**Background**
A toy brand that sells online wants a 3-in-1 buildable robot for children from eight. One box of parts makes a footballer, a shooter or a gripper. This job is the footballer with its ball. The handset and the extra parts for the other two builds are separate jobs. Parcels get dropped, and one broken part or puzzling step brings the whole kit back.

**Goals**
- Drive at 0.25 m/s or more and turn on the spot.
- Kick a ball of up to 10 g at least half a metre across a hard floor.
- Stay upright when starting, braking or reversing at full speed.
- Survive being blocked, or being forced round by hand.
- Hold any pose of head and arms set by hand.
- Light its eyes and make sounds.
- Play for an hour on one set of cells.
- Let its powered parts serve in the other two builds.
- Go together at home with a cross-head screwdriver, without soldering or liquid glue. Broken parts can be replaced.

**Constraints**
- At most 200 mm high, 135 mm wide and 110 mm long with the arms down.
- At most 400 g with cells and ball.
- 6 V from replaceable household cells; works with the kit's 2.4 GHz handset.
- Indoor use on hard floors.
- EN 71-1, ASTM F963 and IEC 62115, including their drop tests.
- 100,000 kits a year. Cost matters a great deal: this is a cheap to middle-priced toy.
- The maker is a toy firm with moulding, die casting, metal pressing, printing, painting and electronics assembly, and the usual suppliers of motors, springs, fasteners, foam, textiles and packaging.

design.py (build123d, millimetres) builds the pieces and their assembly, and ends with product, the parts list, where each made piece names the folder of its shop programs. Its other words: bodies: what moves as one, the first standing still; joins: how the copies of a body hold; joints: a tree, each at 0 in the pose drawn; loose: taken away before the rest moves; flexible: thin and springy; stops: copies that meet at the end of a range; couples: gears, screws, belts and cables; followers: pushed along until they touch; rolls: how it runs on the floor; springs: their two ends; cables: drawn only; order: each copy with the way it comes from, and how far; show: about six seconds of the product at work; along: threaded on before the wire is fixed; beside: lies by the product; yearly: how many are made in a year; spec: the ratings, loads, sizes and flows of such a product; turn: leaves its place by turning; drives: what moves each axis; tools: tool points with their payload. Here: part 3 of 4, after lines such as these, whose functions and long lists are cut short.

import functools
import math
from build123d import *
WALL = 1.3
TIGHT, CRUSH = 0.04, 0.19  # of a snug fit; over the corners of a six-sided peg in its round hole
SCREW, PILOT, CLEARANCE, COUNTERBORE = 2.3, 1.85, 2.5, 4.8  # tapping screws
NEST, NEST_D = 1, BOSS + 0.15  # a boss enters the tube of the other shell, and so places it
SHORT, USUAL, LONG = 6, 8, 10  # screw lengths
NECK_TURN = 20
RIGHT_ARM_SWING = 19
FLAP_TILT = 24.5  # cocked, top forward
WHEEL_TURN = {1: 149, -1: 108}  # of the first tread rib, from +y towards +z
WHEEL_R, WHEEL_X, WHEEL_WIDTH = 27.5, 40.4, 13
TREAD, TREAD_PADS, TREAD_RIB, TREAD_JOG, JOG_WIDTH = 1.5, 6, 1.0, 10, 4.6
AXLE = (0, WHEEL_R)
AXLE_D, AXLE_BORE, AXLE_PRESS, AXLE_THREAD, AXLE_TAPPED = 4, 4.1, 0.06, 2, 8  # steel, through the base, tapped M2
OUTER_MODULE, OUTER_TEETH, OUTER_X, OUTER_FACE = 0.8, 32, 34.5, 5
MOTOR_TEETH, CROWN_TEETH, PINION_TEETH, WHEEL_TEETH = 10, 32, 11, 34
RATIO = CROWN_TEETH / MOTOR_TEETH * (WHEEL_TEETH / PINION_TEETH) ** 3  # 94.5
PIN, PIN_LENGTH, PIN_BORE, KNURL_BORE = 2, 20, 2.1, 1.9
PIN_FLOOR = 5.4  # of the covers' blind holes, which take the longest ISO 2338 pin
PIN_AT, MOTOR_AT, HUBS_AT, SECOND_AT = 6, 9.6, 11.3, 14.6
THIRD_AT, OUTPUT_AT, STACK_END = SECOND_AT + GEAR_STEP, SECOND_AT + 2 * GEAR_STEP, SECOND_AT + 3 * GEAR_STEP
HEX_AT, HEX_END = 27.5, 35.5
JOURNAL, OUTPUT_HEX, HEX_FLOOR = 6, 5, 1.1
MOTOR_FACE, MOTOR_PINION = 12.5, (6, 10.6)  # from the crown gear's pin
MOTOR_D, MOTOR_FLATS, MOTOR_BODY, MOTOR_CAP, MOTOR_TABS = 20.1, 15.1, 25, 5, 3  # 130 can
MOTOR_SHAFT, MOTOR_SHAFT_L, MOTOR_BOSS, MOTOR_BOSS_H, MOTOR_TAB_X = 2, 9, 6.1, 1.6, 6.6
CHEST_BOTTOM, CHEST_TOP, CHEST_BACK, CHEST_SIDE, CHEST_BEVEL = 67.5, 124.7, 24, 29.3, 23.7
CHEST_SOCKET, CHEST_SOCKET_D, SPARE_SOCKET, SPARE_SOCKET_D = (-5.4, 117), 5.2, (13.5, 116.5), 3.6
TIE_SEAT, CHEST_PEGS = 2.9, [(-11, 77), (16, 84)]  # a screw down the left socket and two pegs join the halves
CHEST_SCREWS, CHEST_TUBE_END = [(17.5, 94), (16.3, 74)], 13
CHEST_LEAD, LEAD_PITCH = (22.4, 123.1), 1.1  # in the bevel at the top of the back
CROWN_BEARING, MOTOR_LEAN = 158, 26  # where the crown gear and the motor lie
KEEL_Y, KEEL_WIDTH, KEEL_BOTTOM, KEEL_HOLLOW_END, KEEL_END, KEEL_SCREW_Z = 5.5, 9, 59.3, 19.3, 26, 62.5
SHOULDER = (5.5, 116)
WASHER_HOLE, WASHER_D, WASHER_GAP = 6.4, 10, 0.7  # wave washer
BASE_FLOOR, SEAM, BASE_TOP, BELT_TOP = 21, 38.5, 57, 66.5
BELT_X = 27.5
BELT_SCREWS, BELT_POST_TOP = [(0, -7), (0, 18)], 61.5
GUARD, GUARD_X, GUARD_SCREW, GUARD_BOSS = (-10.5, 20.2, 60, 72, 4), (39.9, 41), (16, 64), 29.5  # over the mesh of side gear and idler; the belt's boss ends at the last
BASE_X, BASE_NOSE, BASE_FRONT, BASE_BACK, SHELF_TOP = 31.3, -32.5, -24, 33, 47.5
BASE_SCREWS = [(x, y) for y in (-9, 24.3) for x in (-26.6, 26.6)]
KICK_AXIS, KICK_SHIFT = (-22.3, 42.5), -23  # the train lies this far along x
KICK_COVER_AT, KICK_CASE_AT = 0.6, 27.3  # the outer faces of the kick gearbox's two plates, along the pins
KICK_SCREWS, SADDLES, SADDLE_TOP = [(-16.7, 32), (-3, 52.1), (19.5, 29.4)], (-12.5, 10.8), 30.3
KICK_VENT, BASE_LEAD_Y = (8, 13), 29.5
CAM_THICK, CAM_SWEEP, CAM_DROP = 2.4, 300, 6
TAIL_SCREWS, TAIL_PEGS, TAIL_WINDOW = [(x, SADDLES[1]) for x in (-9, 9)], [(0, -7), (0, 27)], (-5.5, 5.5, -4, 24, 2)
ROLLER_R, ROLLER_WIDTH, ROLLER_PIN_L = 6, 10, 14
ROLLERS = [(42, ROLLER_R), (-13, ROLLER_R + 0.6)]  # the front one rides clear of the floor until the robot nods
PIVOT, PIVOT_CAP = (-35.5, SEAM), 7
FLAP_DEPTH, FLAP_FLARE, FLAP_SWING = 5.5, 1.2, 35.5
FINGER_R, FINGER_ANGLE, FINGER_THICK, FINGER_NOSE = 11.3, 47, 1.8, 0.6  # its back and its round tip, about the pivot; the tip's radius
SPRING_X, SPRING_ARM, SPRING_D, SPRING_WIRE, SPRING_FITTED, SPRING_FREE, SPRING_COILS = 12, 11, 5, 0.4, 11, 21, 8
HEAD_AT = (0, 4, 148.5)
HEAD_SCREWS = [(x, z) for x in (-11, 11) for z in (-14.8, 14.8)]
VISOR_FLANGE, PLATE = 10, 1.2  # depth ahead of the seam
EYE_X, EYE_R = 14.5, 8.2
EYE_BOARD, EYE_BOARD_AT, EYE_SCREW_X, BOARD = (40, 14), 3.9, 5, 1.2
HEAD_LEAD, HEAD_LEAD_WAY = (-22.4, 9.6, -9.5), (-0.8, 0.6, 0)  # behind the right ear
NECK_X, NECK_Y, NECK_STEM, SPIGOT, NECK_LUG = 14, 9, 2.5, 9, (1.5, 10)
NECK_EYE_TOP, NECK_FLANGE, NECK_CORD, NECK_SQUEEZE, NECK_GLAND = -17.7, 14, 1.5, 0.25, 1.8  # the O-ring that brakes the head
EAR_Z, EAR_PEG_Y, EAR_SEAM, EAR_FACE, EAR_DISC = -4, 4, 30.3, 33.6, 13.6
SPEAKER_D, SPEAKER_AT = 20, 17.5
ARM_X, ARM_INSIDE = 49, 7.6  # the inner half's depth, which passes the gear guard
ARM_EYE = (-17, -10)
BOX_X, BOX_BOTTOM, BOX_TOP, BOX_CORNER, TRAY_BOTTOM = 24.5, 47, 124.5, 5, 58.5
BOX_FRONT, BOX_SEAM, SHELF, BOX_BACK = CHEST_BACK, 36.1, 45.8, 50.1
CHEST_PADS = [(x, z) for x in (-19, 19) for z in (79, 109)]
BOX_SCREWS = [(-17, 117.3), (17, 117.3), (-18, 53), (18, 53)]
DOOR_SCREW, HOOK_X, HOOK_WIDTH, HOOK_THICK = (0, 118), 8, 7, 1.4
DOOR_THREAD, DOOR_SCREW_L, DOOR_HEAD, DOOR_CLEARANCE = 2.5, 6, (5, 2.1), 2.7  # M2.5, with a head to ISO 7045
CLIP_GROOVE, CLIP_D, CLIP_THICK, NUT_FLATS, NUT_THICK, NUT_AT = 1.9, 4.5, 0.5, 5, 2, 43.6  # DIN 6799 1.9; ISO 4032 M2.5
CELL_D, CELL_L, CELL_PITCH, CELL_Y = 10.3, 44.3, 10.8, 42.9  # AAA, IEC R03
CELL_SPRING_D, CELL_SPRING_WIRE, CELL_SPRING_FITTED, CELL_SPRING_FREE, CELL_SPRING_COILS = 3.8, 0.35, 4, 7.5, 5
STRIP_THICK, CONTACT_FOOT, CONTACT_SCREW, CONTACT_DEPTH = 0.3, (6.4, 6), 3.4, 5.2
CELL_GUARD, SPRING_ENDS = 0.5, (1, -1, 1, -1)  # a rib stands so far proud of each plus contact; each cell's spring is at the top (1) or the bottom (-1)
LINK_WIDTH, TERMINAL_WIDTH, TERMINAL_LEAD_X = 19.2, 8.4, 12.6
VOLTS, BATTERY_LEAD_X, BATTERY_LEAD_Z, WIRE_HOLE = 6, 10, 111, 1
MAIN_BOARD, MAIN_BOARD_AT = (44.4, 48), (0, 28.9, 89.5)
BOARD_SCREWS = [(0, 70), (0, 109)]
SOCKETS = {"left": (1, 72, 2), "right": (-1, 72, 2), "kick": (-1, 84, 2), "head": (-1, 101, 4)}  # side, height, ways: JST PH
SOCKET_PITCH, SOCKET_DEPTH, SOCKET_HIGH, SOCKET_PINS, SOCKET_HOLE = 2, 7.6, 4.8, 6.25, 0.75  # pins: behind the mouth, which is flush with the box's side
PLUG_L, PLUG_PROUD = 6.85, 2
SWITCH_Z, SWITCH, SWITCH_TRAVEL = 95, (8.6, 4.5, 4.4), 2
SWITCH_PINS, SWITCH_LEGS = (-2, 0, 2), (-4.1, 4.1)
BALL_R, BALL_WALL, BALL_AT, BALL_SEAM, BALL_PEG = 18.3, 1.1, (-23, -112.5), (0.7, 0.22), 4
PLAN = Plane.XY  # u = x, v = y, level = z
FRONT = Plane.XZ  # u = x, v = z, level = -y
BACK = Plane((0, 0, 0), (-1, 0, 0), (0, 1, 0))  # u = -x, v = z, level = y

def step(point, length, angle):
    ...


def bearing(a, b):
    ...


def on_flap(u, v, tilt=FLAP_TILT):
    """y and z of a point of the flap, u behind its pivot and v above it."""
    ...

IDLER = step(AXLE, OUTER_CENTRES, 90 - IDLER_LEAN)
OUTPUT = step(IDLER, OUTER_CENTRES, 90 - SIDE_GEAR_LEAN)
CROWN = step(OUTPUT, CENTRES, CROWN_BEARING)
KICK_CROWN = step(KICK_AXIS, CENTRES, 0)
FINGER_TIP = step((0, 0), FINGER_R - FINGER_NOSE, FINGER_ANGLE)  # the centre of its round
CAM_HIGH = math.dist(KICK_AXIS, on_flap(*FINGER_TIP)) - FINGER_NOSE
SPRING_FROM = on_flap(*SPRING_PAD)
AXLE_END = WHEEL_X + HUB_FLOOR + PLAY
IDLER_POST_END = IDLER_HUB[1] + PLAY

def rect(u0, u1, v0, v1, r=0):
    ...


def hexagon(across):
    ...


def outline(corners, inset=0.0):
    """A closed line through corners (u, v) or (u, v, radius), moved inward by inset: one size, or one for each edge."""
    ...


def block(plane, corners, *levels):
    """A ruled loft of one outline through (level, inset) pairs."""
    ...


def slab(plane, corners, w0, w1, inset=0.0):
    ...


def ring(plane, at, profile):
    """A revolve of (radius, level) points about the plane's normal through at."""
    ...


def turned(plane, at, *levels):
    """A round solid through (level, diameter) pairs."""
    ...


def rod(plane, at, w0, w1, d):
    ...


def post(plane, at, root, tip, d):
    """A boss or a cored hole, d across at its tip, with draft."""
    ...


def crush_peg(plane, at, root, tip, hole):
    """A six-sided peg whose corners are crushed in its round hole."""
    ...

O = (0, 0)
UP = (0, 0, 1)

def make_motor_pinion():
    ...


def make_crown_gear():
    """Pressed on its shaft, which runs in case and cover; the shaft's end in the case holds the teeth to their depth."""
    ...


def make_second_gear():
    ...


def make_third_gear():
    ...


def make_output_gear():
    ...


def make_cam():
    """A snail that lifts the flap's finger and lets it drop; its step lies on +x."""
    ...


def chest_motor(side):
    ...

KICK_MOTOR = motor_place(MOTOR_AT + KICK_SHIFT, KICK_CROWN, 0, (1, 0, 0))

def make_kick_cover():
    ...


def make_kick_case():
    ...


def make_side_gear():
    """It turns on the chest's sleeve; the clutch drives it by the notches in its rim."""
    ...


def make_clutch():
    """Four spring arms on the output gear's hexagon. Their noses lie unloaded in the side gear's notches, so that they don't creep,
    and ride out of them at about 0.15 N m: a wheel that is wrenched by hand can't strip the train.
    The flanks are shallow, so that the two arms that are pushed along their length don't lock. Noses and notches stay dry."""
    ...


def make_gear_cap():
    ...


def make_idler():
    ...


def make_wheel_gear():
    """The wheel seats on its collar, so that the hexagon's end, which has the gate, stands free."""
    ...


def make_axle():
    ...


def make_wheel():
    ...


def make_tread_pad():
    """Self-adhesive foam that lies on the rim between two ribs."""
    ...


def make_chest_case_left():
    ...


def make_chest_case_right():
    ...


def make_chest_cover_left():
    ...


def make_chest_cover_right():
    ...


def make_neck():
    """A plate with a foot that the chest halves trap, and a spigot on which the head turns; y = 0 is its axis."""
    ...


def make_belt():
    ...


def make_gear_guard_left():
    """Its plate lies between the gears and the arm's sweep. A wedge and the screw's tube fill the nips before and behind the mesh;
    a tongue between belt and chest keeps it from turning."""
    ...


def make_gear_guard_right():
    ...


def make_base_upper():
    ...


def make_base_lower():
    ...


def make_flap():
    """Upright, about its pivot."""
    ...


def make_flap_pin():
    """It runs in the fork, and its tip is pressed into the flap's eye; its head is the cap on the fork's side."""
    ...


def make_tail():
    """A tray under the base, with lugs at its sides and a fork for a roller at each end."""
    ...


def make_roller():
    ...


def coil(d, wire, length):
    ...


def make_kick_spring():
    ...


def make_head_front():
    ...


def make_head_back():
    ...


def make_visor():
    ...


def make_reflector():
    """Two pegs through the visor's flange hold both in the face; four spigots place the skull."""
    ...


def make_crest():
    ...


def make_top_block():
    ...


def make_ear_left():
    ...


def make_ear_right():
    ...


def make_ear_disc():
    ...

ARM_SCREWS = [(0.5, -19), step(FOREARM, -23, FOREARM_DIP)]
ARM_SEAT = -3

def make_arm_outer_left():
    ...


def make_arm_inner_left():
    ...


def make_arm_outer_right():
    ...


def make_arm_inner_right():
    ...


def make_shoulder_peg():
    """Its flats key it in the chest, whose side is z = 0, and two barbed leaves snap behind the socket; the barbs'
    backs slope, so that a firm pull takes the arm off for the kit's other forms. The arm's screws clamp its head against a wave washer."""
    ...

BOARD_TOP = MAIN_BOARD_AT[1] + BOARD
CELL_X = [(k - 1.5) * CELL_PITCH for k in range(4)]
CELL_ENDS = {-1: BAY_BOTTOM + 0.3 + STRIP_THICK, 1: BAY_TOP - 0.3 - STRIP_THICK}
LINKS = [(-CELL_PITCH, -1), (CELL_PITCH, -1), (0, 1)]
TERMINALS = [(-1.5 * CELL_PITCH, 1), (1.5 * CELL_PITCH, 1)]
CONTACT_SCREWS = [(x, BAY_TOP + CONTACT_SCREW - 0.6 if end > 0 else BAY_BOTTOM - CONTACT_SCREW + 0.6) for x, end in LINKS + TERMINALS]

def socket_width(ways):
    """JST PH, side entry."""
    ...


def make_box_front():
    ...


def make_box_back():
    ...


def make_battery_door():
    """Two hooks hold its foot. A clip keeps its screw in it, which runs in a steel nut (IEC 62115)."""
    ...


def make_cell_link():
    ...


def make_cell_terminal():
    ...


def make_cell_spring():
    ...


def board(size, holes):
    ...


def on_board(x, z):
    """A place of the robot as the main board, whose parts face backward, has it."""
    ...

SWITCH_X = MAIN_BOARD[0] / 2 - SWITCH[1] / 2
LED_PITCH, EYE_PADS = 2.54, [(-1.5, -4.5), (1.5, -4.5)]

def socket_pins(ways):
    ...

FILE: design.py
def make_main_board():
    holes = [(*on_board(*at), CLEARANCE) for at in BOARD_SCREWS] + [(*on_board(side * BATTERY_LEAD_X, BATTERY_LEAD_Z), WIRE_HOLE) for side in (1, -1)]
    holes += [(*on_board(SWITCH_X, SWITCH_Z + z), d) for places, d in ((SWITCH_PINS, 0.9), (SWITCH_LEGS, 1.5)) for z in places]
    holes += [(*on_board(side * (BOX_X - SOCKET_PINS), z + pin), SOCKET_HOLE) for side, z, ways in SOCKETS.values() for pin in socket_pins(ways)]
    return board(MAIN_BOARD, holes)


def make_eye_board():
    holes = [(side * EYE_SCREW_X, 0, CLEARANCE) for side in (1, -1)] + [(*at, WIRE_HOLE) for at in EYE_PADS]
    return board(EYE_BOARD, holes + [(side * EYE_X + way * LED_PITCH / 2, 0, 0.9) for side in (1, -1) for way in (1, -1)])


# ================================================================ ball


def ball_panels():
    """The pentagons and hexagons of a football that reach above its equator, as pyramids from its middle."""
    lean = math.atan(0.5)
    ringed = lambda turn, up: [Vector(*step(O, math.cos(lean), turn + 72 * k), up * math.sin(lean)) for k in range(5)]
    tips = [Vector(0, 0, 1), *ringed(0, 1), *ringed(36, -1), Vector(0, 0, -1)]
    near = lambda a, b: 0.4 < a.dot(b) < 0.5
    corners = [a * 2 + b for a in tips for b in tips if near(a, b)]
    threes = [a + b + c for i, a in enumerate(tips) for j, b in enumerate(tips[:i]) for c in tips[:j] if near(a, b) and near(b, c) and near(a, c)]
    panels = []
    for middle, count in [(t, 5) for t in tips] + [(t.normalized(), 6) for t in threes]:
        if middle.Z > -0.3:
            own = sorted(corners, key=lambda c: -c.dot(middle))[:count]
            plane = Plane((0, 0, 0), own[0] - middle * own[0].dot(middle), middle)
            flat = sorted((plane.to_local_coords(c * (BALL_R / c.dot(middle))) for c in own), key=lambda p: math.atan2(p.Y, p.X))
            shape = lambda share: plane.offset(BALL_R * share) * outline([(p.X * share, p.Y * share) for p in flat], BALL_SEAM[0] / 2)
            panels.append(Solid.make_loft([shape(0.8), shape(1.1)], ruled=True))
    return panels


def dome(r):
    return Solid.make_sphere(r, angle1=0)


def make_ball_half():
    """Its seams run out towards the equator, so that it leaves the mould."""
    with BuildPart() as half:
        add(dome(BALL_R))
        add(Solid.make_sphere(BALL_R + 0.3, angle1=5).cut(Pos(0, 0, -BALL_SEAM[1]) * dome(BALL_R), *ball_panels()).solids(), mode=Mode.SUBTRACT)
        add(dome(BALL_R - BALL_WALL), mode=Mode.SUBTRACT)
        add(post(PLAN, O, BALL_R - BALL_WALL + 0.1, PLATE / 2, BALL_PEG + 2.8))
        add(turned(PLAN, O, (PLATE / 2 - 0.01, BALL_PEG + 0.6), (PLATE / 2 + 0.3, BALL_PEG), (6, BALL_PEG), (BALL_R - 2, BALL_PEG - 0.3)), mode=Mode.SUBTRACT)
    return half.part


def make_ball_disc():
    r, web = BALL_R - BALL_WALL - 0.3, PLATE / 2
    with BuildPart() as disc:
        add(ring(PLAN, O, [(0, -web), (r - 1.7, -web), (r - 1.6, -2), (r - 0.1, -2), (r, 0), (r - 0.1, 2), (r - 1.6, 2), (r - 1.7, web), (0, web)]))
        add([crush_peg(PLAN, O, 0, 5.5 * way, BALL_PEG) for way in (1, -1)])
    return disc.part


# ================================================================ bought parts


def cross_screw(*levels):
    """A screw through (level, diameter) pairs, from its tip to the top of its head, with a cross recess."""
    top = levels[-1][0]
    with BuildPart() as screw:
        add(turned(PLAN, O, *levels))
        with PolarLocations(0, 2, angular_range=180):
            add(block(PLAN, rect(-1.2, 1.2, -0.25, 0.25), (top + 0.1, 0), (top - 1.2, [0, 0.7, 0, 0.7])), mode=Mode.SUBTRACT)
    return screw.part


def tapping_screw(length, flange=0.0):
    head = [(0, flange), (0.6, flange), (0.6, 4.4)] if flange else [(0, 4.4)]
    return cross_screw((-length, 0.5), (0.8 * SCREW - length, SCREW), (0, SCREW), *head, (1.1, 4.4), (1.9, 2.9))


def make_axle_screw():
    return cross_screw((-SHORT, AXLE_THREAD - 0.5), (0.3 - SHORT, AXLE_THREAD), (0, AXLE_THREAD), (0, 7), (0.6, 7), (0.6, 4), (1.1, 4), (1.9, 2.8))


def make_door_screw():
    d, (head, high), groove = DOOR_THREAD, DOOR_HEAD, -WALL - 0.1
    return cross_screw((-DOOR_SCREW_L, d - 0.6), (0.3 - DOOR_SCREW_L, d), (groove - CLIP_THICK, d), (groove - CLIP_THICK, CLIP_GROOVE), (groove, CLIP_GROOVE), (groove, d), (0, d), (0, head), (high - 0.8, head), (high, head - 1.8))


def make_door_clip():
    with BuildPart() as clip:
        with BuildSketch():
            Circle(CLIP_D / 2)
            Circle(CLIP_GROOVE / 2, mode=Mode.SUBTRACT)
            Polygon((0.4, -0.8), (CLIP_D / 2, -1), (CLIP_D / 2, 1), (0.4, 0.8), align=None, mode=Mode.SUBTRACT)
        extrude(amount=CLIP_THICK)
    return clip.part


def make_door_nut():
    with BuildPart() as nut:
        add(slab(PLAN, hexagon(NUT_FLATS), 0, NUT_THICK))
        add(rod(PLAN, O, -1, NUT_THICK + 1, DOOR_THREAD), mode=Mode.SUBTRACT)
    return nut.part


def dowel(length):
    with BuildPart() as pin:
        add(turned(PLAN, O, (0, PIN - 0.4), (0.2, PIN), (length - 0.2, PIN), (length, PIN - 0.4)))
    return pin.part


def make_wave_washer():
    return coil(WASHER_D, (WASHER_D - WASHER_HOLE) / 2, WASHER_GAP + 0.03)


def make_o_ring():
    with BuildPart() as seal:
        Torus((SPIGOT + NECK_CORD) / 2, NECK_CORD / 2)
    return seal.part


def lead_tie(rows):
    """A cable tie that the maker draws tight round rows of two wires and trims."""
    loop = rect(-LEAD_PITCH - 0.7, LEAD_PITCH + 0.7, -rows * LEAD_PITCH / 2 - 0.7, rows * LEAD_PITCH / 2 + 0.7, 1.1)
    with BuildPart() as tie:
        add([slab(PLAN, loop, -0.9, 0.9), slab(PLAN, rect(LEAD_PITCH + 0.3, LEAD_PITCH + 2.7, -1.2, 1.2), -1, 1)])
        add(slab(PLAN, loop, -2, 2, 0.7), mode=Mode.SUBTRACT)
    return tie.part


def make_motor():
    with BuildPart() as motor:
        for inset, top, length in ((0, 0, MOTOR_BODY - MOTOR_CAP), (1, MOTOR_CAP - MOTOR_BODY, MOTOR_CAP)):
            with BuildSketch(PLAN.offset(top)):
                Circle((MOTOR_D - inset) / 2)
                Rectangle(MOTOR_D + 1, MOTOR_FLATS - inset, mode=Mode.INTERSECT)
            extrude(amount=-length)
        fillet(motor.faces().sort_by(Axis.Z)[-1].edges(), 0.9)
        add(rod(PLAN, O, -MOTOR_BODY - MOTOR_TABS / 2, MOTOR_BOSS_H, MOTOR_BOSS))
        add([slab(PLAN, rect(x - 0.2, x + 0.2, -1, 1), -MOTOR_BODY, -MOTOR_BODY - MOTOR_TABS) for x in (-MOTOR_TAB_X, MOTOR_TAB_X)])
        add(rod(PLAN, O, -MOTOR_BOSS_H - 1, 3, MOTOR_SHAFT + 0.04), mode=Mode.SUBTRACT)
    return motor.part


def make_motor_shaft():
    with BuildPart() as shaft:
        add(turned(PLAN, O, (-MOTOR_BOSS_H - 0.9, MOTOR_SHAFT), (MOTOR_SHAFT_L - 0.2, MOTOR_SHAFT), (MOTOR_SHAFT_L, MOTOR_SHAFT - 0.4)))
    return shaft.part


def make_motor_capacitor():
    """A ceramic disc behind the motor's cap, with a leg to each tab."""
    level, aside = 0.7 - MOTOR_BODY - MOTOR_TABS, 4
    with BuildPart() as capacitor:
        add(turned(PLAN, (0, aside), (level - 0.9, 3.2), (level - 0.4, 4), (level + 0.2, 4), (level + 0.7, 3.2)))
        tab = MOTOR_TAB_X - 0.2
        add([slab(PLAN, [(s * tab, 0.4), (s * tab, 1), (s, aside + 0.3), (s, aside - 0.3)], level - 0.25, level + 0.25) for s in (1, -1)])
    return capacitor.part


def make_cell():
    with BuildPart() as cell:
        add(turned(PLAN, O, (0, CELL_D - 0.8), (0.5, CELL_D), (CELL_L - 1.7, CELL_D), (CELL_L - 1.2, CELL_D - 0.8), (CELL_L - 1.2, 3.7), (CELL_L, 3.7)))
    return cell.part


def make_led():
    with BuildPart() as led:
        add(turned(PLAN, O, (0, 5.8), (1, 5.8), (1, 5), (6.1, 5)))
        add(Pos(0, 0, 6.1) * dome(2.5))
        add([slab(PLAN, rect(x - 0.25, x + 0.25, -0.25, 0.25), 0, -2.5) for x in (-LED_PITCH / 2, LED_PITCH / 2)])
    return led.part


SPEAKER_TAGS = [(x, -7, -3.2) for x in (-1.5, 1.5)]


def make_speaker():
    r = SPEAKER_D / 2
    with BuildPart() as speaker:
        add(ring(PLAN, O, [(0, -0.9), (3.5, -1.6), (r - 1.6, -0.6), (r - 1.6, 0), (r, 0), (r, -1.1), (r - 1.8, -1.1), (r - 1.8, -2.6), (5, -2.6), (5, -4), (0, -4)]))
        add([rod(PLAN, tag[:2], -2.5, tag[2], 1.6) for tag in SPEAKER_TAGS])
    return speaker.part


def plug_body(ways, grow=0.0):
    """JST PHR: its back is y = PLUG_PROUD, at a socket whose mouth is y = 0; the key runs along its top."""
    half, front = socket_width(ways) / 2 - 0.65 + grow, PLUG_PROUD - PLUG_L
    return [slab(BACK, rect(-half, half, 0.5 - grow, 4.2 + grow), front, PLUG_PROUD), slab(BACK, rect(-0.8 - grow, 0.8 + grow, 4, SOCKET_HIGH + grow), front, PLUG_PROUD)]


def socket(ways):
    half = socket_width(ways) / 2
    with BuildPart() as housing:
        add(slab(BACK, rect(-half, half, 0, SOCKET_HIGH), -SOCKET_DEPTH, 0))
        add([slab(PLAN, rect(x - 0.25, x + 0.25, -SOCKET_PINS - 0.25, -SOCKET_PINS + 0.25), 0, -3.4) for x in socket_pins(ways)])
        add(plug_body(ways), mode=Mode.SUBTRACT)
    return housing.part


def plug(ways):
    """Finger and thumb take it by the flange at its back."""
    half = socket_width(ways) / 2 - 0.05
    with BuildPart() as housing:
        add([*plug_body(ways, TIGHT / 2), slab(BACK, rect(-half, half, 0.5, 4.2), PLUG_PROUD - 0.8, PLUG_PROUD)])
    return housing.part


def make_switch():
    """A right-angle slide switch on z = 0, with its lever towards -y."""
    length, depth, high = SWITCH
    with BuildPart() as body:
        add(slab(PLAN, rect(-length / 2, length / 2, -depth / 2, depth / 2), 0, high))
        add([slab(PLAN, rect(x - w, x + w, -d, d), 0, -2.6) for places, w, d in ((SWITCH_PINS, 0.3, 0.2), (SWITCH_LEGS, 0.15, 0.55)) for x in places])
        add(slab(FRONT, rect(-1.05 - SWITCH_TRAVEL / 2, 1.05 + SWITCH_TRAVEL / 2, high / 2 - 0.85, high / 2 + 0.85), depth / 2 - 1, depth), mode=Mode.SUBTRACT)
    return body.part


def make_switch_lever():
    length, depth, high = SWITCH
    with BuildPart() as lever:
        add(slab(FRONT, rect(-1 - SWITCH_TRAVEL / 2, 1 - SWITCH_TRAVEL / 2, high / 2 - 0.75, high / 2 + 0.75), depth / 2 - 0.95, depth / 2 + 4))
    return lever.part


# ================================================================ places


def on_axle(side, at, turn=0.0, x=0.0):
    """A round piece on an axis along x through (y, z): its z points to that side, its x is turned from +y towards +z."""
    return Location(Plane((x, *at), (0, *step(O, 1, turn)), (side, 0, 0)))


def facing(point, way):
    """A screw whose head bears at point and faces that way."""
    return Location(Plane(point, z_dir=way))


def mesh(turn, at, count, other, other_count):
    """The turn at which a gear at other meshes with one that stands at this turn."""
    way = bearing(at, other)
    return way + 180 + 180 / other_count - (turn - way) * count / other_count


def train(side, x, output, turn, crown, motor, way):
    """The places of one drive's gears, pins and motor, with its output gear at that turn."""
    third = mesh(turn, output, WHEEL_TEETH, crown, PINION_TEETH)
    second = mesh(third, crown, WHEEL_TEETH, output, PINION_TEETH)
    first = mesh(second, output, WHEEL_TEETH, crown, PINION_TEETH)
    spin = side * (first - way - 180 / CROWN_TEETH) * CROWN_TEETH / MOTOR_TEETH
    rotor = Location(Plane(motor.position, (side, 0, 0), Plane(motor).z_dir)) * Rot(0, 0, spin)
    return dict(output=on_axle(side, output, turn, x), third=on_axle(side, crown, third, x), second=on_axle(side, output, second, x), crown=on_axle(side, crown, first, x),
                pin=on_axle(side, output, 0, x + side * PIN_FLOOR), motor=motor, rotor=rotor, pinion=rotor * Pos(0, 0, MOTOR_FACE - MOTOR_PINION[1]))


SIDES = (1, -1)
IDLER_TURN = {s: mesh(WHEEL_TURN[s], AXLE, OUTER_TEETH, IDLER, OUTER_TEETH) for s in SIDES}
SIDE_GEAR_TURN = {s: mesh(IDLER_TURN[s], IDLER, OUTER_TEETH, OUTPUT, OUTER_TEETH) for s in SIDES}
CAM_TURN = bearing(KICK_AXIS, on_flap(*FINGER_TIP)) - math.degrees(FINGER_NOSE / CAM_HIGH) + CAM_DROP
TRAINS = [*(train(s, 0, OUTPUT, SIDE_GEAR_TURN[s], CROWN, chest_motor(s), 90 - MOTOR_LEAN) for s in SIDES), train(1, KICK_SHIFT, KICK_AXIS, CAM_TURN, KICK_CROWN, KICK_MOTOR, 0)]
WHEELS = [on_axle(s, AXLE, WHEEL_TURN[s], s * WHEEL_X) for s in SIDES]
HEAD = Location(HEAD_AT, (0, 0, NECK_TURN))
ARMS = [Location((ARM_X, *SHOULDER)), Location((-ARM_X, *SHOULDER), (RIGHT_ARM_SWING, 0, 0))]
EYES = HEAD * Location(FRONT.offset(EYE_BOARD_AT - BOARD))
SPEAKER = HEAD * Location(BACK.offset(SPEAKER_AT))
# each tie lies just inside the slot that its lead leaves by; its z runs along the lead
MOTOR_TIES = [*(Location(Plane((s * MOTOR_AT, *step(CHEST_LEAD, -2.6, 45)), (s, 0, 0), (0, 1, 1))) for s in SIDES), Location(Plane((2.8 - BASE_X, BASE_LEAD_Y, SEAM), UP, (-1, 0, 0)))]
HEAD_TIE = HEAD * Location(Plane(HEAD_LEAD, (-HEAD_LEAD_WAY[1], HEAD_LEAD_WAY[0], 0), HEAD_LEAD_WAY))
BALL = Location(Plane((*BALL_AT, BALL_R), z_dir=(0.75, -0.55, 0.45)))
PLUGS = {name: Location(Plane((side * BOX_X, BOARD_TOP, z), (0, 0, side), (0, 1, 0))) for name, (side, z, ways) in SOCKETS.items()}
SWITCH_PLACE = Location(Plane((SWITCH_X, BOARD_TOP, SWITCH_Z), (0, 0, -1), (0, 1, 0)))
# each cell's spring: the first cell's is at the top, on the minus terminal
CELL_SPRINGS = [facing((x, CELL_Y, CELL_ENDS[end]), (0, 0, -end)) for x, end in zip(CELL_X, SPRING_ENDS)]


def contact_place(x, end):
    return Location(Plane((x, SHELF, CELL_ENDS[end]), (-end, 0, 0), (0, 1, 0)))


def door_place(level):
    return Location(Plane((DOOR_SCREW[0], level, DOOR_SCREW[1]), BACK.x_dir, BACK.z_dir))


def head_screw(x, depth, z):
    return HEAD * facing((x, -depth, z), (0, 1, 0))


if __name__ == "__main__":
    screw, short_screw, long_screw, flange_screw = tapping_screw(USUAL), tapping_screw(SHORT), tapping_screw(LONG), tapping_screw(USUAL, 8)
    motor, shaft, pinion, pin, motor_tie = make_motor(), make_motor_shaft(), make_motor_pinion(), dowel(PIN_LENGTH), lead_tie(1)

    crown, second, third, output = make_crown_gear(), make_second_gear(), make_third_gear(), make_output_gear()
    capacitor, crown_shaft, clutch, axle_screw, roller, roller_pin, flap_pin = make_motor_capacitor(), dowel(PIN_LENGTH), make_clutch(), make_axle_screw(), make_roller(), dowel(ROLLER_PIN_L), make_flap_pin()
    side_gear, cap, idler, wheel_gear, wheel, pad = make_side_gear(), make_gear_cap(), make_idler(), make_wheel_gear(), make_wheel(), make_tread_pad()
    ear_disc, led, shoulder_peg, wave_washer, ball_half = make_ear_disc(), make_led(), make_shoulder_peg(), make_wave_washer(), make_ball_half()
    link, terminal, cell_spring, cell, motor_socket, motor_plug = make_cell_link(), make_cell_terminal(), make_cell_spring(), make_cell(), socket(2), plug(2)
    assembly = Compound(children=[
        Pos() * make_base_lower(),  # Base lower-1
        Pos() * make_base_upper(),  # Base upper-1
        *[facing((x, y, SEAM - NEST - WALL), (0, 0, -1)) * screw for x, y in BASE_SCREWS],  # Screw
        on_axle(1, AXLE) * make_axle(),  # Axle-1
        Pos() * make_tail(),  # Tail-1
        *[facing((x, y, BASE_FLOOR - WALL), (0, 0, -1)) * screw for x, y in TAIL_SCREWS],  # Screw
        *[on_axle(1, at) * roller for at in ROLLERS],  # Roller
        *[on_axle(1, at, 0, -ROLLER_PIN_L / 2) * roller_pin for at in ROLLERS],  # Roller pin
        Location((0, *PIVOT), (FLAP_TILT, 0, 0)) * make_flap(),  # Flap-1
        *[on_axle(s, PIVOT) * flap_pin for s in SIDES],  # Flap pin
        facing((SPRING_X, *SPRING_FROM), (0, 1, 0)) * make_kick_spring(),  # Kick spring-1
        Pos() * make_kick_cover(),  # Kick cover-1
        Pos() * make_kick_case(),  # Kick case-1
        *[facing((KICK_COVER_AT + KICK_SHIFT, *at), (-1, 0, 0)) * screw for at in KICK_SCREWS],  # Screw
        TRAINS[2]["output"] * make_cam(),  # Cam-1
        TRAINS[2]["output"] * Pos(0, 0, HEX_END + HEX_FLOOR) * screw,  # Screw
        Pos() * make_belt(),  # Belt-1
        *[facing((x, y, BELT_POST_TOP + WALL), UP) * screw for x, y in BELT_SCREWS],  # Screw
        *[facing((s * (BELT_X - 0.08), KEEL_Y, KEEL_SCREW_Z), (s, 0, 0)) * screw for s in SIDES],  # Screw
        Pos() * make_chest_case_left(),  # Chest case left-1
        Pos() * make_chest_case_right(),  # Chest case right-1
        Pos() * make_chest_cover_left(),  # Chest cover left-1
        Pos() * make_chest_cover_right(),  # Chest cover right-1
        *[facing((s * (CHEST_TUBE_END - NEST - WALL), *at), (-s, 0, 0)) * screw for s in SIDES for at in CHEST_SCREWS],  # Screw
        *[t["motor"] * motor for t in TRAINS],  # Motor
        *[t["rotor"] * shaft for t in TRAINS],  # Motor shaft
        *[t["pinion"] * pinion for t in TRAINS],  # Motor pinion
        *[t["motor"] * capacitor for t in TRAINS],  # Motor capacitor
        *[place * motor_tie for place in MOTOR_TIES],  # Motor lead tie
        *[t["crown"] * crown for t in TRAINS],  # Crown gear
        *[t["crown"] * Pos(0, 0, PIN_AT) * crown_shaft for t in TRAINS],  # Crown shaft
        *[t["second"] * second for t in TRAINS],  # Second gear
        *[t["third"] * third for t in TRAINS],  # Third gear
        *[t["output"] * output for t in TRAINS],  # Output gear
        *[t["pin"] * pin for t in TRAINS],  # Gear pin
        *[t["output"] * side_gear for t in TRAINS[:2]],  # Side gear
        *[t["output"] * clutch for t in TRAINS[:2]],  # Clutch
        *[t["output"] * cap for t in TRAINS[:2]],  # Gear cap
        *[t["output"] * Pos(0, 0, HEX_END + 2 * HEX_FLOOR) * screw for t in TRAINS[:2]],  # Screw
        Pos() * make_gear_guard_left(),  # Gear guard left-1
        Pos() * make_gear_guard_right(),  # Gear guard right-1
        *[facing((s * (GUARD_BOSS + WALL), *GUARD_SCREW), (s, 0, 0)) * screw for s in SIDES],  # Screw
        *[on_axle(s, IDLER, IDLER_TURN[s]) * idler for s in SIDES],  # Idler
        *[on_axle(s, AXLE, WHEEL_TURN[s]) * wheel_gear for s in SIDES],  # Wheel gear
        *[place * wheel for place in WHEELS],  # Wheel
        *[place * Rot(0, 0, 360 * k / TREAD_PADS) * pad for place in WHEELS for k in range(TREAD_PADS)],  # Tread pad
        *[on_axle(s, IDLER, 0, s * IDLER_POST_END) * flange_screw for s in SIDES],  # Flange screw
        *[on_axle(s, AXLE, 0, s * AXLE_END) * axle_screw for s in SIDES],  # Axle screw
        Pos(0, HEAD_AT[1], 0) * make_neck(),  # Neck-1
        HEAD * Pos(0, 0, NECK_EYE_TOP - NECK_GLAND / 2) * make_o_ring(),  # O-ring-1
        HEAD * make_head_front(),  # Head front-1
        HEAD * make_head_back(),  # Head back-1
        HEAD * make_visor(),  # Visor-1
        HEAD * make_reflector(),  # Reflector-1
        EYES * make_eye_board(),  # Eye board-1
        *[EYES * Pos(s * EYE_X, 0, BOARD) * led for s in SIDES],  # LED
        *[head_screw(s * EYE_SCREW_X, EYE_BOARD_AT - BOARD, 0) * short_screw for s in SIDES],  # Short screw
        *[head_screw(x, VISOR_FLANGE - PLATE - NEST - WALL, z) * long_screw for x, z in HEAD_SCREWS],  # Long screw
        facing((TIE_SEAT, *CHEST_SOCKET), (1, 0, 0)) * long_screw,  # Long screw
        SPEAKER * make_speaker(),  # Speaker-1
        HEAD_TIE * lead_tie(2),  # Head lead tie-1
        HEAD * make_crest(),  # Crest-1
        HEAD * make_top_block(),  # Top block-1
        HEAD * make_ear_left(),  # Ear left-1
        HEAD * make_ear_right(),  # Ear right-1
        *[HEAD * on_axle(s, (0, EAR_Z), 0, s * (EAR_FACE - 0.7)) * ear_disc for s in SIDES],  # Ear disc
        *[on_axle(s, SHOULDER, 90, s * CHEST_SIDE) * shoulder_peg for s in SIDES],  # Shoulder peg
        *[on_axle(s, SHOULDER, 0, s * (ARM_X + ARM_EYE[1])) * wave_washer for s in SIDES],  # Wave washer
        ARMS[0] * make_arm_outer_left(),  # Arm outer left-1
        ARMS[0] * make_arm_inner_left(),  # Arm inner left-1
        ARMS[1] * make_arm_outer_right(),  # Arm outer right-1
        ARMS[1] * make_arm_inner_right(),  # Arm inner right-1
        *[arm * facing((s * ARM_SEAT, *at), (-s, 0, 0)) * screw for arm, s in zip(ARMS, SIDES) for at in ARM_SCREWS],  # Screw
        Pos() * make_box_front(),  # Box front-1
        *[facing((x, BOX_FRONT + WALL, z), (0, 1, 0)) * screw for x, z in CHEST_PADS],  # Screw
        Location(Plane(MAIN_BOARD_AT, BACK.x_dir, BACK.z_dir)) * make_main_board(),  # Main board-1
        *[facing((x, BOARD_TOP, z), (0, 1, 0)) * short_screw for x, z in BOARD_SCREWS],  # Short screw
        *[PLUGS[name] * motor_socket for name in ("left", "right", "kick")],  # Motor socket
        *[PLUGS[name] * motor_plug for name in ("left", "right", "kick")],  # Motor plug
        PLUGS["head"] * socket(4),  # Head socket-1
        PLUGS["head"] * plug(4),  # Head plug-1
        SWITCH_PLACE * make_switch(),  # Switch-1
        SWITCH_PLACE * make_switch_lever(),  # Switch lever-1
        Pos() * make_box_back(),  # Box back-1
        *[facing((x, SHELF, z), (0, 1, 0)) * screw for x, z in BOX_SCREWS],  # Screw
        *[contact_place(*at) * link for at in LINKS],  # Cell link
        *[contact_place(*at) * terminal for at in TERMINALS],  # Cell terminal
        *[facing((x, SHELF + STRIP_THICK, z), (0, 1, 0)) * short_screw for x, z in CONTACT_SCREWS],  # Short screw
        *[place * cell_spring for place in CELL_SPRINGS],  # Cell spring
        *[place * Pos(0, 0, CELL_SPRING_FITTED) * cell for place in CELL_SPRINGS],  # Cell
        Pos() * make_battery_door(),  # Battery door-1
        door_place(SHELF + WALL) * make_door_screw(),  # Door screw-1
        door_place(SHELF - 0.1 - CLIP_THICK) * make_door_clip(),  # Door clip-1
        door_place(NUT_AT - NUT_THICK) * make_door_nut(),  # Door nut-1
        BALL * make_ball_disc(),  # Ball disc-1
        *[BALL * Rot(turn, 0, 0) * ball_half for turn in (0, 180)],  # Ball half
    ])

# ================================================================ product

WHITE, BLUE, BLACK = "#f1f1f3 plastic", "#2f6fbd plastic", "#2b2b2e plastic"
POM = "acetal (POM)"
MOTOR = "small brushed DC motor 130, 6 V, 12500 rpm, knurled shaft"  # the knurl is not drawn
SLIDE_SWITCH = "side-lever slide switch SK12D07VG4, 0.3 A"
X, Z = [1, 0, 0], [0, 0, 1]
HANDS = {1: "left", -1: "right"}
DRIVES = ["left", "right", "kick"]
MOTOR_RATED, MOTOR_STALL, MOTOR_RPM, EFFICIENCY = 0.0007, 0.0027, 9200, 0.58  # N m and rpm under load, on what fresh cells, diode, fuses and bridge leave of 6 V


def made(material, finish, *names, **more):
    return {name: {"folder": name.lower().replace(" ", "_"), "material": material, "finish": finish, **more} for name in names}


def copies(name, first, last=None):
    return [f"{name}-{k}" for k in range(first, (last or first) + 1)]


def numbered(name, **counts):
    """The copies of a piece, place by place in the order of the assembly."""
    names = iter(copies(name, 1, sum(counts.values())))
    return {place: [next(names) for _ in range(count)] for place, count in counts.items()}


SCREWS = numbered("Screw", base=4, tail=2, kick_gearbox=3, cam=1, belt=2, left_keel=1, right_keel=1, left_gearbox=2, right_gearbox=2, left_cap=1, right_cap=1, left_guard=1, right_guard=1, left_arm=2, right_arm=2, box_front=4, box_back=4)


def point(place, *at):
    return [round(v, 3) for v in (place * Pos(*at)).position]


def way_of(place, *way):
    return [round(v, 5) for v in (place * Pos(*way)).position - place.position]


def hinge(name, on, at, axis=X, **more):
    return {"name": name, "type": "hinge", "on": on, "moves": name, "at": list(at), "axis": axis, **more}


def put(names, way=None, travel=30):
    return {"put": [names] if isinstance(names, str) else names, **({"from": list(way), "travel": travel} if way else {})}


def tied(name, how="tied"):
    return {"put": [name], "in_place": how}


def gear_joints(k):
    """The hinges of one drive's crown, second and third gears and of its rotor."""
    drive, place = DRIVES[k], TRAINS[k]
    return [*(hinge(f"{drive} {gear} gear", "frame", point(place[gear], 0, 0, level)) for gear, level in (("third", THIRD_AT + 2), ("second", SECOND_AT + 2), ("crown", SECOND_AT))),
            hinge(f"{drive} rotor", "frame", point(place["motor"], 0, 0, 0), way_of(place["motor"], *UP))]


def gear_couples(k, output, side):
    drive, n, stage = DRIVES[k], k + 1, -WHEEL_TEETH / PINION_TEETH
    return [{"follows": f"{drive} third gear", "drive": output, "ratio": stage, "between": [f"Third gear-{n}", f"Output gear-{n}"]},
            {"follows": f"{drive} second gear", "drive": f"{drive} third gear", "ratio": stage, "between": [f"Second gear-{n}", f"Third gear-{n}"]},
            {"follows": f"{drive} crown gear", "drive": f"{drive} second gear", "ratio": stage, "between": [f"Crown gear-{n}", f"Second gear-{n}"]},
            {"follows": f"{drive} rotor", "drive": f"{drive} crown gear", "ratio": side * CROWN_TEETH / MOTOR_TEETH, "between": [f"Motor pinion-{n}", f"Crown gear-{n}"]}]


def gearbox_steps(k, side, cover, case):
    """A gearbox is built up in its cover, which lies flat; the case shuts it. Teeth, pin, output journal and, above all,
    the crown shaft's two bearings are greased as they go in: plastic-safe silicone grease with PTFE, NLGI 2, 0.3 g a gearbox."""
    n, drive, out = k + 1, DRIVES[k], (side, 0, 0)
    motor = [put([f"Motor-{n}", f"Motor shaft-{n}"]), put(f"Motor pinion-{n}", way_of(TRAINS[k]["motor"], *UP), 10), put(f"Motor capacitor-{n}", out, 10)]
    crown = [put(f"Crown gear-{n}"), put(f"Crown shaft-{n}", (-side, 0, 0), 15)]
    inside = [f"@{drive} motor", f"@{drive} crown", f"Gear pin-{n}", f"Second gear-{n}", f"Third gear-{n}", f"Output gear-{n}"]
    return [{"group": f"{drive} motor", "steps": motor}, {"group": f"{drive} crown", "steps": crown},
            {"group": f"{drive} gearbox", "steps": [put(cover), *(put(name, out, 35) for name in inside), *([tied(f"Motor lead tie-{n}")] if drive != "kick" else []), put(case, out, 40), put(SCREWS[f"{drive}_gearbox"], (-side, 0, 0))]}]


def side_steps(k, side):
    """Side gear, idler, gear guard, wheel and arm of one side. Sleeve, idler's post and axle get a film of the gearboxes' grease; the open teeth stay dry."""
    n, hand, out, inward = k + 1, HANDS[side], (side, 0, 0), (-side, 0, 0)
    pads = [put(f"Tread pad-{TREAD_PADS * k + j + 1}", way_of(WHEELS[k], *step(O, 1, (j + 0.5) * 360 / TREAD_PADS - TREAD_JOG / 2), 0), 8) for j in range(TREAD_PADS)]
    return [*(put(name, out) for name in (f"Side gear-{n}", f"Clutch-{n}", f"Gear cap-{n}", SCREWS[f"{hand}_cap"], f"Idler-{n}", f"Flange screw-{n}", f"Gear guard {hand}-1", SCREWS[f"{hand}_guard"])),
            {"group": f"{hand} wheel", "steps": [put(f"Wheel-{n}"), put(f"Wheel gear-{n}", inward, 15), *pads]}, put(f"@{hand} wheel", out), put(f"Axle screw-{n}", out),
            {"group": f"{hand} arm", "steps": [put(f"Arm inner {hand}-1"), put(f"Wave washer-{n}", out), put(f"Shoulder peg-{n}", out), put(f"Arm outer {hand}-1", out), put(SCREWS[f"{hand}_arm"], inward)]}, put(f"@{hand} arm", out)]


def lead(*through, d=1.0, finish="black pvc"):
    """A wire through (body, point, direction), 28 AWG unless it is thicker."""
    return {"d": d, "finish": finish, "through": [[body, [round(v, 2) for v in at], list(way)] for body, at, way in through]}


def plug_end(name, way):
    side, z, ways = SOCKETS[name]
    return "frame", (side * (BOX_X + PLUG_PROUD), BOARD_TOP + SOCKET_HIGH / 2, z + socket_pins(ways)[way]), (-side, 0, 0)


def through_tie(body, tie, u, v, *levels):
    return [(body, point(tie, u * LEAD_PITCH / 2, v * LEAD_PITCH / 2, level), way_of(tie, *UP)) for level in levels]


def wheel_leads(side):
    """From the motor's tabs out through the top of the chest's back, over the back box and down its side to the plug."""
    wires = []
    for way, s in enumerate((-1, 1)):
        tab = min((point(chest_motor(side), x, 0, 0.6 - MOTOR_BODY - MOTOR_TABS) for x in (-MOTOR_TAB_X, MOTOR_TAB_X)), key=lambda at: s * at[1])
        start = [("frame", tab, (0, 0.9, -0.3)), ("frame", (side * (MOTOR_AT + 0.5), 15.5, 119), REAR)] if s > 0 else [("frame", tab, (0, 0.2, 1))]
        wires.append(lead(*start, *through_tie("frame", MOTOR_TIES[side < 0], s, 0, 0, 4), ("frame", (side * (16 + 0.3 * s), 30 - 0.5 * s, 126.6), (side, 0.3, 0)),
                          ("frame", (side * 28.5, 30 - 0.55 * s, 119), (side * 0.3, 0, -1)), ("frame", (side * (35 - 0.55 * s), 30, 82), (0, 0.1, -1)), plug_end(HANDS[side], way)))
    return wires


def kick_leads():
    """From the motor's tabs along the base's back wall, out through its right side and up beside the back box."""
    wires = []
    for way, s in enumerate((-1, 1)):
        tab = min((point(KICK_MOTOR, x, 0, 0.6 - MOTOR_BODY - MOTOR_TABS) for x in (-MOTOR_TAB_X, MOTOR_TAB_X)), key=lambda at: -s * at[2])
        wires.append(lead(("frame", tab, (-1, 0.2, -0.3 * s)), *through_tie("frame", MOTOR_TIES[2], s, 0, 0, 3), ("frame", (-36.5 + 0.55 * s, 31, 44), (0, 0.3, 1)),
                          ("frame", (-33 - 0.55 * s, 36.5, 77), (0, -0.2, 1)), plug_end("kick", way)))
    return wires


def head_leads():
    """Two wires from the eye board and two from the speaker, out behind the right ear in a loop that lets the head turn."""
    starts = [point(EYES, *at, 0) for at in EYE_PADS] + [point(SPEAKER, *tag) for tag in SPEAKER_TAGS]
    wires = []
    for way, (start, (u, v)) in enumerate(zip(starts, [(1, -1), (1, 1), (-1, -1), (-1, 1)])):
        inside = [("neck", start, way_of(HEAD, -0.3, u, 0)), ("neck", point(HEAD, -12, 5 - 0.55 * u, -8 + 0.55 * v), way_of(HEAD, -1, 0, -0.1))]
        wires.append(lead(*inside, *through_tie("neck", HEAD_TIE, u, v, 0, 6), ("neck", point(HEAD, -30.5 - 0.55 * u, 21, -11 + 0.55 * v), way_of(HEAD, -0.1, 1, -0.4)),
                          ("frame", (-35 - 0.55 * u, 37 + 0.55 * v, 126), (0, 0.3, -1)), ("frame", (-35 - 0.55 * u, 36 + 0.55 * v, 111), (0.2, -0.2, -1)), plug_end("head", way)))
    return wires


def battery_leads():
    """24 AWG, from the terminals' backs through the bay's end wall to the main board: plus on the robot's left.
    They are 40 longer than drawn, so that the box opens with them on."""
    return [lead(("frame", (s * TERMINAL_LEAD_X, CELL_Y, CELL_ENDS[1] + STRIP_THICK), UP), ("frame", (s * TERMINAL_LEAD_X, CELL_Y - 4, BATTERY_LEAD_Z + 0.2), (0, -1, 0)),
                 ("frame", (s * BATTERY_LEAD_X, BOARD_TOP, BATTERY_LEAD_Z), (0, -1, 0)), d=1.3, finish=colour) for s, colour in ((-1, "black pvc"), (1, "red pvc"))]


HEAD_BACK_WAY, HEAD_FRONT_WAY, BALL_WAY = way_of(HEAD, 0, 1, 0), way_of(HEAD, 0, -1, 0), way_of(BALL, *UP)
REAR, DOWN = (0, 1, 0), (0, 0, -1)
BALL_PIECES = ["Ball disc-1", "Ball half-1", "Ball half-2"]
RUN_UP = 55

product = {
    "name": "Robot Kit 3 in 1, footballer",
    "yearly": 100000,
    "pieces": {
        **made("ABS", WHITE, "Base lower", "Base upper", "Chest case left", "Chest case right", "Neck", "Head front", "Head back", "Gear cap", "Kick case", "Kick cover"),
        **made("ABS", BLUE, "Chest cover left", "Chest cover right", "Belt", "Flap", "Wheel", "Top block", "Ear disc", "Box front", "Box back", "Battery door"),
        **made("ABS", BLACK, "Tail", "Crest", "Ear left", "Ear right", "Arm outer left", "Arm inner left", "Arm outer right", "Arm inner right", "Gear guard left", "Gear guard right", "Ball disc"),
        **made("ABS", "#5fb4dc plastic", "Reflector"),
        **made("PC", "clear #2c86c4 plastic", "Visor"),
        **made("PC", "clear #5f8796 plastic", "Ball half"),
        **made(POM, BLUE, "Idler", "Shoulder peg"),
        **made("PA6", BLUE, "Side gear", "Wheel gear"),
        **made(POM, WHITE, "Flap pin"),
        **made(POM, "#eeeae0 plastic", "Motor pinion", "Second gear", "Output gear", "Clutch"),
        **made("PA6", "#e8b53c plastic", "Crown gear", "Third gear"),
        **made(POM, "#b9dc1e plastic", "Cam"),
        **made(POM, BLACK, "Roller"),
        **made("foam", "#232325 rubber", "Tread pad"),
        **made("steel C45", "nickel", "Axle"),
        **made("spring steel", "steel", "Kick spring"),
        **made("spring steel", "nickel", "Cell spring"),
        **made("brass C260", "nickel", "Cell link", "Cell terminal"),
        **made("FR4", "green", "Main board", "Eye board"),
        "Motor": {"bought": MOTOR, "material": "steel", "finish": "zinc steel", "grams": 16.6},
        "Motor shaft": {"bought": MOTOR, "material": "steel", "finish": "steel", "grams": 0.27},
        "Motor capacitor": {"bought": "ceramic disc capacitor 100 nF, 50 V", "material": "epoxy", "finish": "#c8832e plastic", "grams": 0.1},
        "Crown shaft": {"bought": f"toy axle {PIN} x {PIN_LENGTH}, knurled in the middle", "material": "steel", "finish": "steel", "grams": 0.49},  # the knurl is not drawn
        "Gear pin": {"bought": f"ISO2338 {PIN}x{PIN_LENGTH}"},
        "Roller pin": {"bought": f"toy axle {PIN} x {ROLLER_PIN_L}, knurled at one end", "material": "steel", "finish": "steel", "grams": 0.34},  # the knurl is not drawn
        **{name: {"bought": f"TAPPING {SCREW}x{length}"} for name, length in (("Screw", USUAL), ("Short screw", SHORT), ("Long screw", LONG))},
        "Flange screw": {"bought": "flange-head tapping screw 2.3 x 8, flange 8", "material": "steel", "finish": "zinc steel", "grams": 0.55, "threads": [{"male": True, "d": SCREW, "pitch": -1.035, "from": [0, 0, 0], "to": [0, 0, -USUAL]}]},
        "Axle screw": {"bought": "flange-head screw M2 x 6, flange 7, with a locking patch", "material": "steel", "finish": "zinc steel", "grams": 0.4, "threads": [{"male": True, "d": AXLE_THREAD, "pitch": 0.4, "from": [0, 0, 0], "to": [0, 0, -SHORT]}]},
        "Door screw": {"bought": "captive pan-head screw M2.5 x 6, grooved for DIN 6799 1.9", "material": "steel", "finish": "zinc steel", "grams": 0.45, "threads": [{"male": True, "d": DOOR_THREAD, "pitch": 0.45, "from": [0, 0, -2.3], "to": [0, 0, -DOOR_SCREW_L]}]},
        "Door clip": {"bought": f"DIN6799 {CLIP_GROOVE}", "flexible": True},
        "Door nut": {"bought": f"ISO4032 M{DOOR_THREAD}"},
        "Cell": {"bought": "CELL AAA", "grams": 11.3},
        "Wave washer": {"bought": "light wave spring washer 6.4 x 10 x 0.12, free height 1.5, 12 N/mm", "material": "spring steel", "finish": "steel", "grams": 0.05},
        "O-ring": {"bought": f"ORING {SPIGOT}x{NECK_CORD}"},
        **{f"{name} lead tie": {"bought": "cable tie 1.8 x 60", "material": "PA6", "finish": "black plastic", "grams": 0.04} for name in ("Motor", "Head")},
        "LED": {"bought": "LED 5 mm, ice blue, 20 mA", "material": "epoxy", "finish": "clear", "grams": 0.3},
        "Speaker": {"bought": "mylar-cone toy speaker, 20 mm, 32 ohm, 0.5 W, with a self-adhesive gasket", "material": "zinc steel", "finish": "zinc steel", "grams": 2.5},
        "Switch": {"bought": SLIDE_SWITCH, "material": "zinc steel", "finish": "zinc steel", "grams": 0.37},
        "Switch lever": {"bought": SLIDE_SWITCH, "material": "pom", "finish": "black plastic", "grams": 0.04},
        **{f"{name} socket": {"bought": f"JST PH socket S{ways}B-PH-K-S, 2 A", "material": "PA6", "finish": "white plastic", "grams": 0.15 * ways} for name, ways in (("Motor", 2), ("Head", 4))},
        **{f"{name} plug": {"bought": f"JST PH plug PHR-{ways} with crimp contacts, 2 A", "material": "PA6", "finish": "white plastic", "grams": 0.07 * ways} for name, ways in (("Motor", 2), ("Head", 4))},
    },
    "bodies": {
        "frame": ["Base lower-1"],
        **{f"{DRIVES[k]} wheel": [f"Wheel-{k + 1}", f"Wheel gear-{k + 1}", *copies("Tread pad", TREAD_PADS * k + 1, TREAD_PADS * (k + 1))] for k in (0, 1)},
        **{f"{DRIVES[k]} idler": [f"Idler-{k + 1}"] for k in (0, 1)},
        **{f"{DRIVES[k]} side gear": [f"Output gear-{k + 1}", f"Clutch-{k + 1}", f"Side gear-{k + 1}", f"Gear cap-{k + 1}", *SCREWS[f"{DRIVES[k]}_cap"]] for k in (0, 1)},
        "kick cam": ["Output gear-3", "Cam-1", *SCREWS["cam"]],
        **{f"{drive} {gear.lower()}": [f"{gear}-{k + 1}"] for k, drive in enumerate(DRIVES) for gear in ("Third gear", "Second gear")},
        **{f"{drive} crown gear": [f"Crown gear-{k + 1}", f"Crown shaft-{k + 1}"] for k, drive in enumerate(DRIVES)},
        **{f"{drive} rotor": [f"Motor shaft-{k + 1}", f"Motor pinion-{k + 1}"] for k, drive in enumerate(DRIVES)},
        "flap": ["Flap-1", "Flap pin-1", "Flap pin-2"],
        "roller": ["Roller-1"],
        "front roller": ["Roller-2"],
        "neck": ["Head front-1", "Head back-1", "Visor-1", "Reflector-1", "Eye board-1", "LED-1", "LED-2", *copies("Short screw", 1, 2), *copies("Long screw", 1, 4), "Speaker-1", "Head lead tie-1", "Crest-1", "Top block-1", "Ear left-1", "Ear right-1", "Ear disc-1", "Ear disc-2"],
        **{f"{hand} shoulder": [f"Arm inner {hand}-1", f"Arm outer {hand}-1", f"Wave washer-{k + 1}", *SCREWS[f"{hand}_arm"]] for k, hand in enumerate(HANDS.values())},
        "power switch": ["Switch lever-1"],
        "ball": BALL_PIECES,
    },
    "joins": [
        *([f"Motor pinion-{n}", f"Motor shaft-{n}", "press"] for n in (1, 2, 3)),
        *([f"Crown gear-{n}", f"Crown shaft-{n}", "press"] for n in (1, 2, 3)),
        *([f"Motor capacitor-{n}", f"Motor-{n}", "solder"] for n in (1, 2, 3)),
        *([f"Wheel gear-{n}", f"Wheel-{n}", "press"] for n in (1, 2)),
        *([f"{pin}-{n}", piece, "press"] for pin, piece in (("Flap pin", "Flap-1"), ("Roller pin", "Tail-1")) for n in (1, 2)),
        ["Axle-1", "Base lower-1", "press"], ["Chest cover left-1", "Chest cover right-1", "press"], ["Reflector-1", "Head front-1", "press"],
        ["Door nut-1", "Box back-1", "press"], ["Door clip-1", "Door screw-1", "snap"],
        *([f"Tread pad-{k + 1}", f"Wheel-{k // TREAD_PADS + 1}", "glue"] for k in range(2 * TREAD_PADS)),  # self-adhesive
        *([f"Shoulder peg-{k + 1}", f"Chest case {hand}-1", "snap"] for k, hand in enumerate(HANDS.values())),
        *([f"Ear disc-{k + 1}", f"Ear {hand}-1", "press"] for k, hand in enumerate(HANDS.values())),
        *([piece, shell, "press"] for piece in ("Ear left-1", "Ear right-1", "Crest-1") for shell in ("Head front-1", "Head back-1")),
        ["Top block-1", "Crest-1", "press"], ["Speaker-1", "Head back-1", "glue"],
        *([f"Ball half-{n}", "Ball disc-1", "press"] for n in (1, 2)),
        *([f"LED-{n}", "Eye board-1", "solder"] for n in (1, 2)),
        *([part, "Main board-1", "solder"] for part in (*copies("Motor socket", 1, 3), "Head socket-1", "Switch-1")),
        *([f"Motor plug-{n}", f"Motor socket-{n}", "press"] for n in (1, 2, 3)), ["Head plug-1", "Head socket-1", "press"],  # they hold by the plugs' own friction lock
        *([f"Cell spring-{k + 1}", plate, "solder"] for k, plate in enumerate(("Cell terminal-1", "Cell link-1", "Cell link-3", "Cell link-2"))),
    ],
    "joints": [
        *(hinge(f"{HANDS[s]} wheel", "frame", (s * WHEEL_X, *AXLE)) for s in SIDES),
        *(hinge(f"{HANDS[s]} idler", "frame", (s * (OUTER_X + 1), *IDLER)) for s in SIDES),
        *(hinge(f"{HANDS[s]} side gear", "frame", (s * (STACK_END + 2), *OUTPUT)) for s in SIDES),
        hinge("kick cam", "frame", (STACK_END + 2 + KICK_SHIFT, *KICK_AXIS), [-1, 0, 0]),
        *(joint for k in range(3) for joint in gear_joints(k)),
        hinge("flap", "frame", (0, *PIVOT), range=[-FLAP_SWING, 0]),
        *(hinge(name, "frame", (0, *at)) for name, at in zip(("roller", "front roller"), ROLLERS)),
        hinge("neck", "frame", (0, HEAD_AT[1], HEAD_AT[2] + NECK_EYE_TOP - 1), Z, range=[-38.5 - NECK_TURN, 38.5 - NECK_TURN], holds_by=["O-ring-1", "Head front-1"]),
        *(hinge(f"{HANDS[s]} shoulder", "frame", (s * (ARM_X + ARM_EYE[1] - 3), *SHOULDER), holds_by=[f"Wave washer-{k + 1}", f"Shoulder peg-{k + 1}"]) for k, s in enumerate(SIDES)),
        {"name": "power switch", "type": "slide", "on": "frame", "moves": "power switch", "at": point(SWITCH_PLACE, 0, 0, SWITCH[2] / 2), "axis": [0, 0, -1], "range": [0, SWITCH_TRAVEL]},
        {"name": "ball", "type": "slide", "on": "frame", "moves": "ball", "at": [*BALL_AT, BALL_R], "axis": [0, -1, 0], "range": [-RUN_UP, 60], "loose": True},  # the ball rolls freely on the floor
    ],
    "stops": [{"joint": "flap", "at": -FLAP_SWING, "between": ["Flap-1", "Base upper-1"]}, *({"joint": "neck", "at": s * 38.5 - NECK_TURN, "between": ["Head back-1", "Neck-1"]} for s in SIDES)],
    "couples": [
        *({"follows": f"{DRIVES[k]} idler", "drive": f"{DRIVES[k]} wheel", "ratio": -1, "between": [f"Idler-{k + 1}", f"Wheel gear-{k + 1}"]} for k in (0, 1)),
        *({"follows": f"{DRIVES[k]} side gear", "drive": f"{DRIVES[k]} idler", "ratio": -1, "between": [f"Side gear-{k + 1}", f"Idler-{k + 1}"]} for k in (0, 1)),
        *gear_couples(0, "left side gear", 1), *gear_couples(1, "right side gear", -1),
        *({**couple, "ratio": -couple["ratio"]} if couple["drive"] == "kick cam" else couple for couple in gear_couples(2, "kick cam", 1)),
    ],
    "followers": [{"joint": "flap", "between": ["Flap-1", "Cam-1"], "toward": -1}],
    "springs": [{"copy": "Kick spring-1", "from": ["flap", [SPRING_X, *SPRING_FROM]], "to": ["frame", [SPRING_X, SPRING_FROM[0] + SPRING_FITTED, SPRING_FROM[1]]]}],
    # Braking or starting backward, the robot nods 3 degrees onto its front roller, which catches it wherever the flap stands.
    "rolls": {"along": [0, -1, 0], "wheels": [["left wheel", *copies("Tread pad", 1, 6)], ["right wheel", *copies("Tread pad", 7, 12)], ["roller", "Roller-1"]]},
    "drives": [{"joint": joint, "by": [f"Motor-{k + 1}", f"Motor shaft-{k + 1}"], "rated": round(MOTOR_RATED * RATIO * EFFICIENCY, 3), "peak": round(MOTOR_STALL * RATIO * EFFICIENCY, 3), "speed": round(6 * MOTOR_RPM / RATIO)}
               for k, joint in enumerate(("left wheel", "right wheel", "kick cam"))],
    "tools": [{"on": "Flap-1", "at": [0, *on_flap(-FLAP_DEPTH - 2, -16)], "payload_kg": 0.01}],
    # Rail 6 V, 2 A at most (3 x 0.6 + 0.13): four AAA cells, through the diode D2 against reversed cells, the 1.1 A resettable fuse F1, and the transistor Q1, which the slide switch, the only stop, turns on.
    #   Left, right and kick motor: bridges U2, U3, U4, sockets J2, J3, J4, two wires each, and 100 nF across the tabs. Stalled, each draws 0.6 A through
    #   its own resettable fuse F2, F3 or F4, which holds 0.25 A and trips at 0.5 A. The kick motor runs, and the flap kicks once a turn, while its key is held.
    # Rail 3.3 V, 0.1 A: regulator U5, for the 2.4 GHz controller U1, which ramps the wheels' motors up and down over 0.5 s.
    #   Eye lamps, 20 mA, and speaker, 110 mA, both fed from 6 V: transistors Q2 and Q3, socket J5, four wires to the head.
    "cables": [*wheel_leads(1), *wheel_leads(-1), *kick_leads(), *head_leads(), *battery_leads()],
    "order": [
        put("Base lower-1"), put("Axle-1", (-1, 0, 0), 2 * AXLE_END),
        *gearbox_steps(2, 1, "Kick cover-1", "Kick case-1"),
        {"group": "kick drive", "steps": [put("@kick gearbox"), put("Cam-1", X, 15), put(SCREWS["cam"], X, 15)]},
        put("@kick drive", UP), tied("Motor lead tie-3"), put("Base upper-1", UP, 40), put(SCREWS["base"], DOWN),
        put("Kick spring-1", (0, -1, 0)), put("Flap-1", (0, -1, 0)), put("Flap pin-1", X, 20), put("Flap pin-2", (-1, 0, 0), 20),
        {"group": "tail", "steps": [put("Tail-1"), put(copies("Roller", 1, 2), DOWN, 15), put(copies("Roller pin", 1, 2), X, 20)]}, put("@tail", DOWN), put(SCREWS["tail"], DOWN),
        put("Belt-1", UP), put(SCREWS["belt"], UP),
        *(stage for k, (s, hand) in enumerate(HANDS.items()) for stage in gearbox_steps(k, s, f"Chest cover {hand}-1", f"Chest case {hand}-1")),
        {"group": "chest", "steps": [put("@left gearbox"), put("Neck-1", (-1, 0, 0)), put("@right gearbox", (-1, 0, 0)), put("Long screw-5", X, 40)]},
        put("@chest", UP), put(SCREWS["left_keel"], X), put(SCREWS["right_keel"], (-1, 0, 0)),
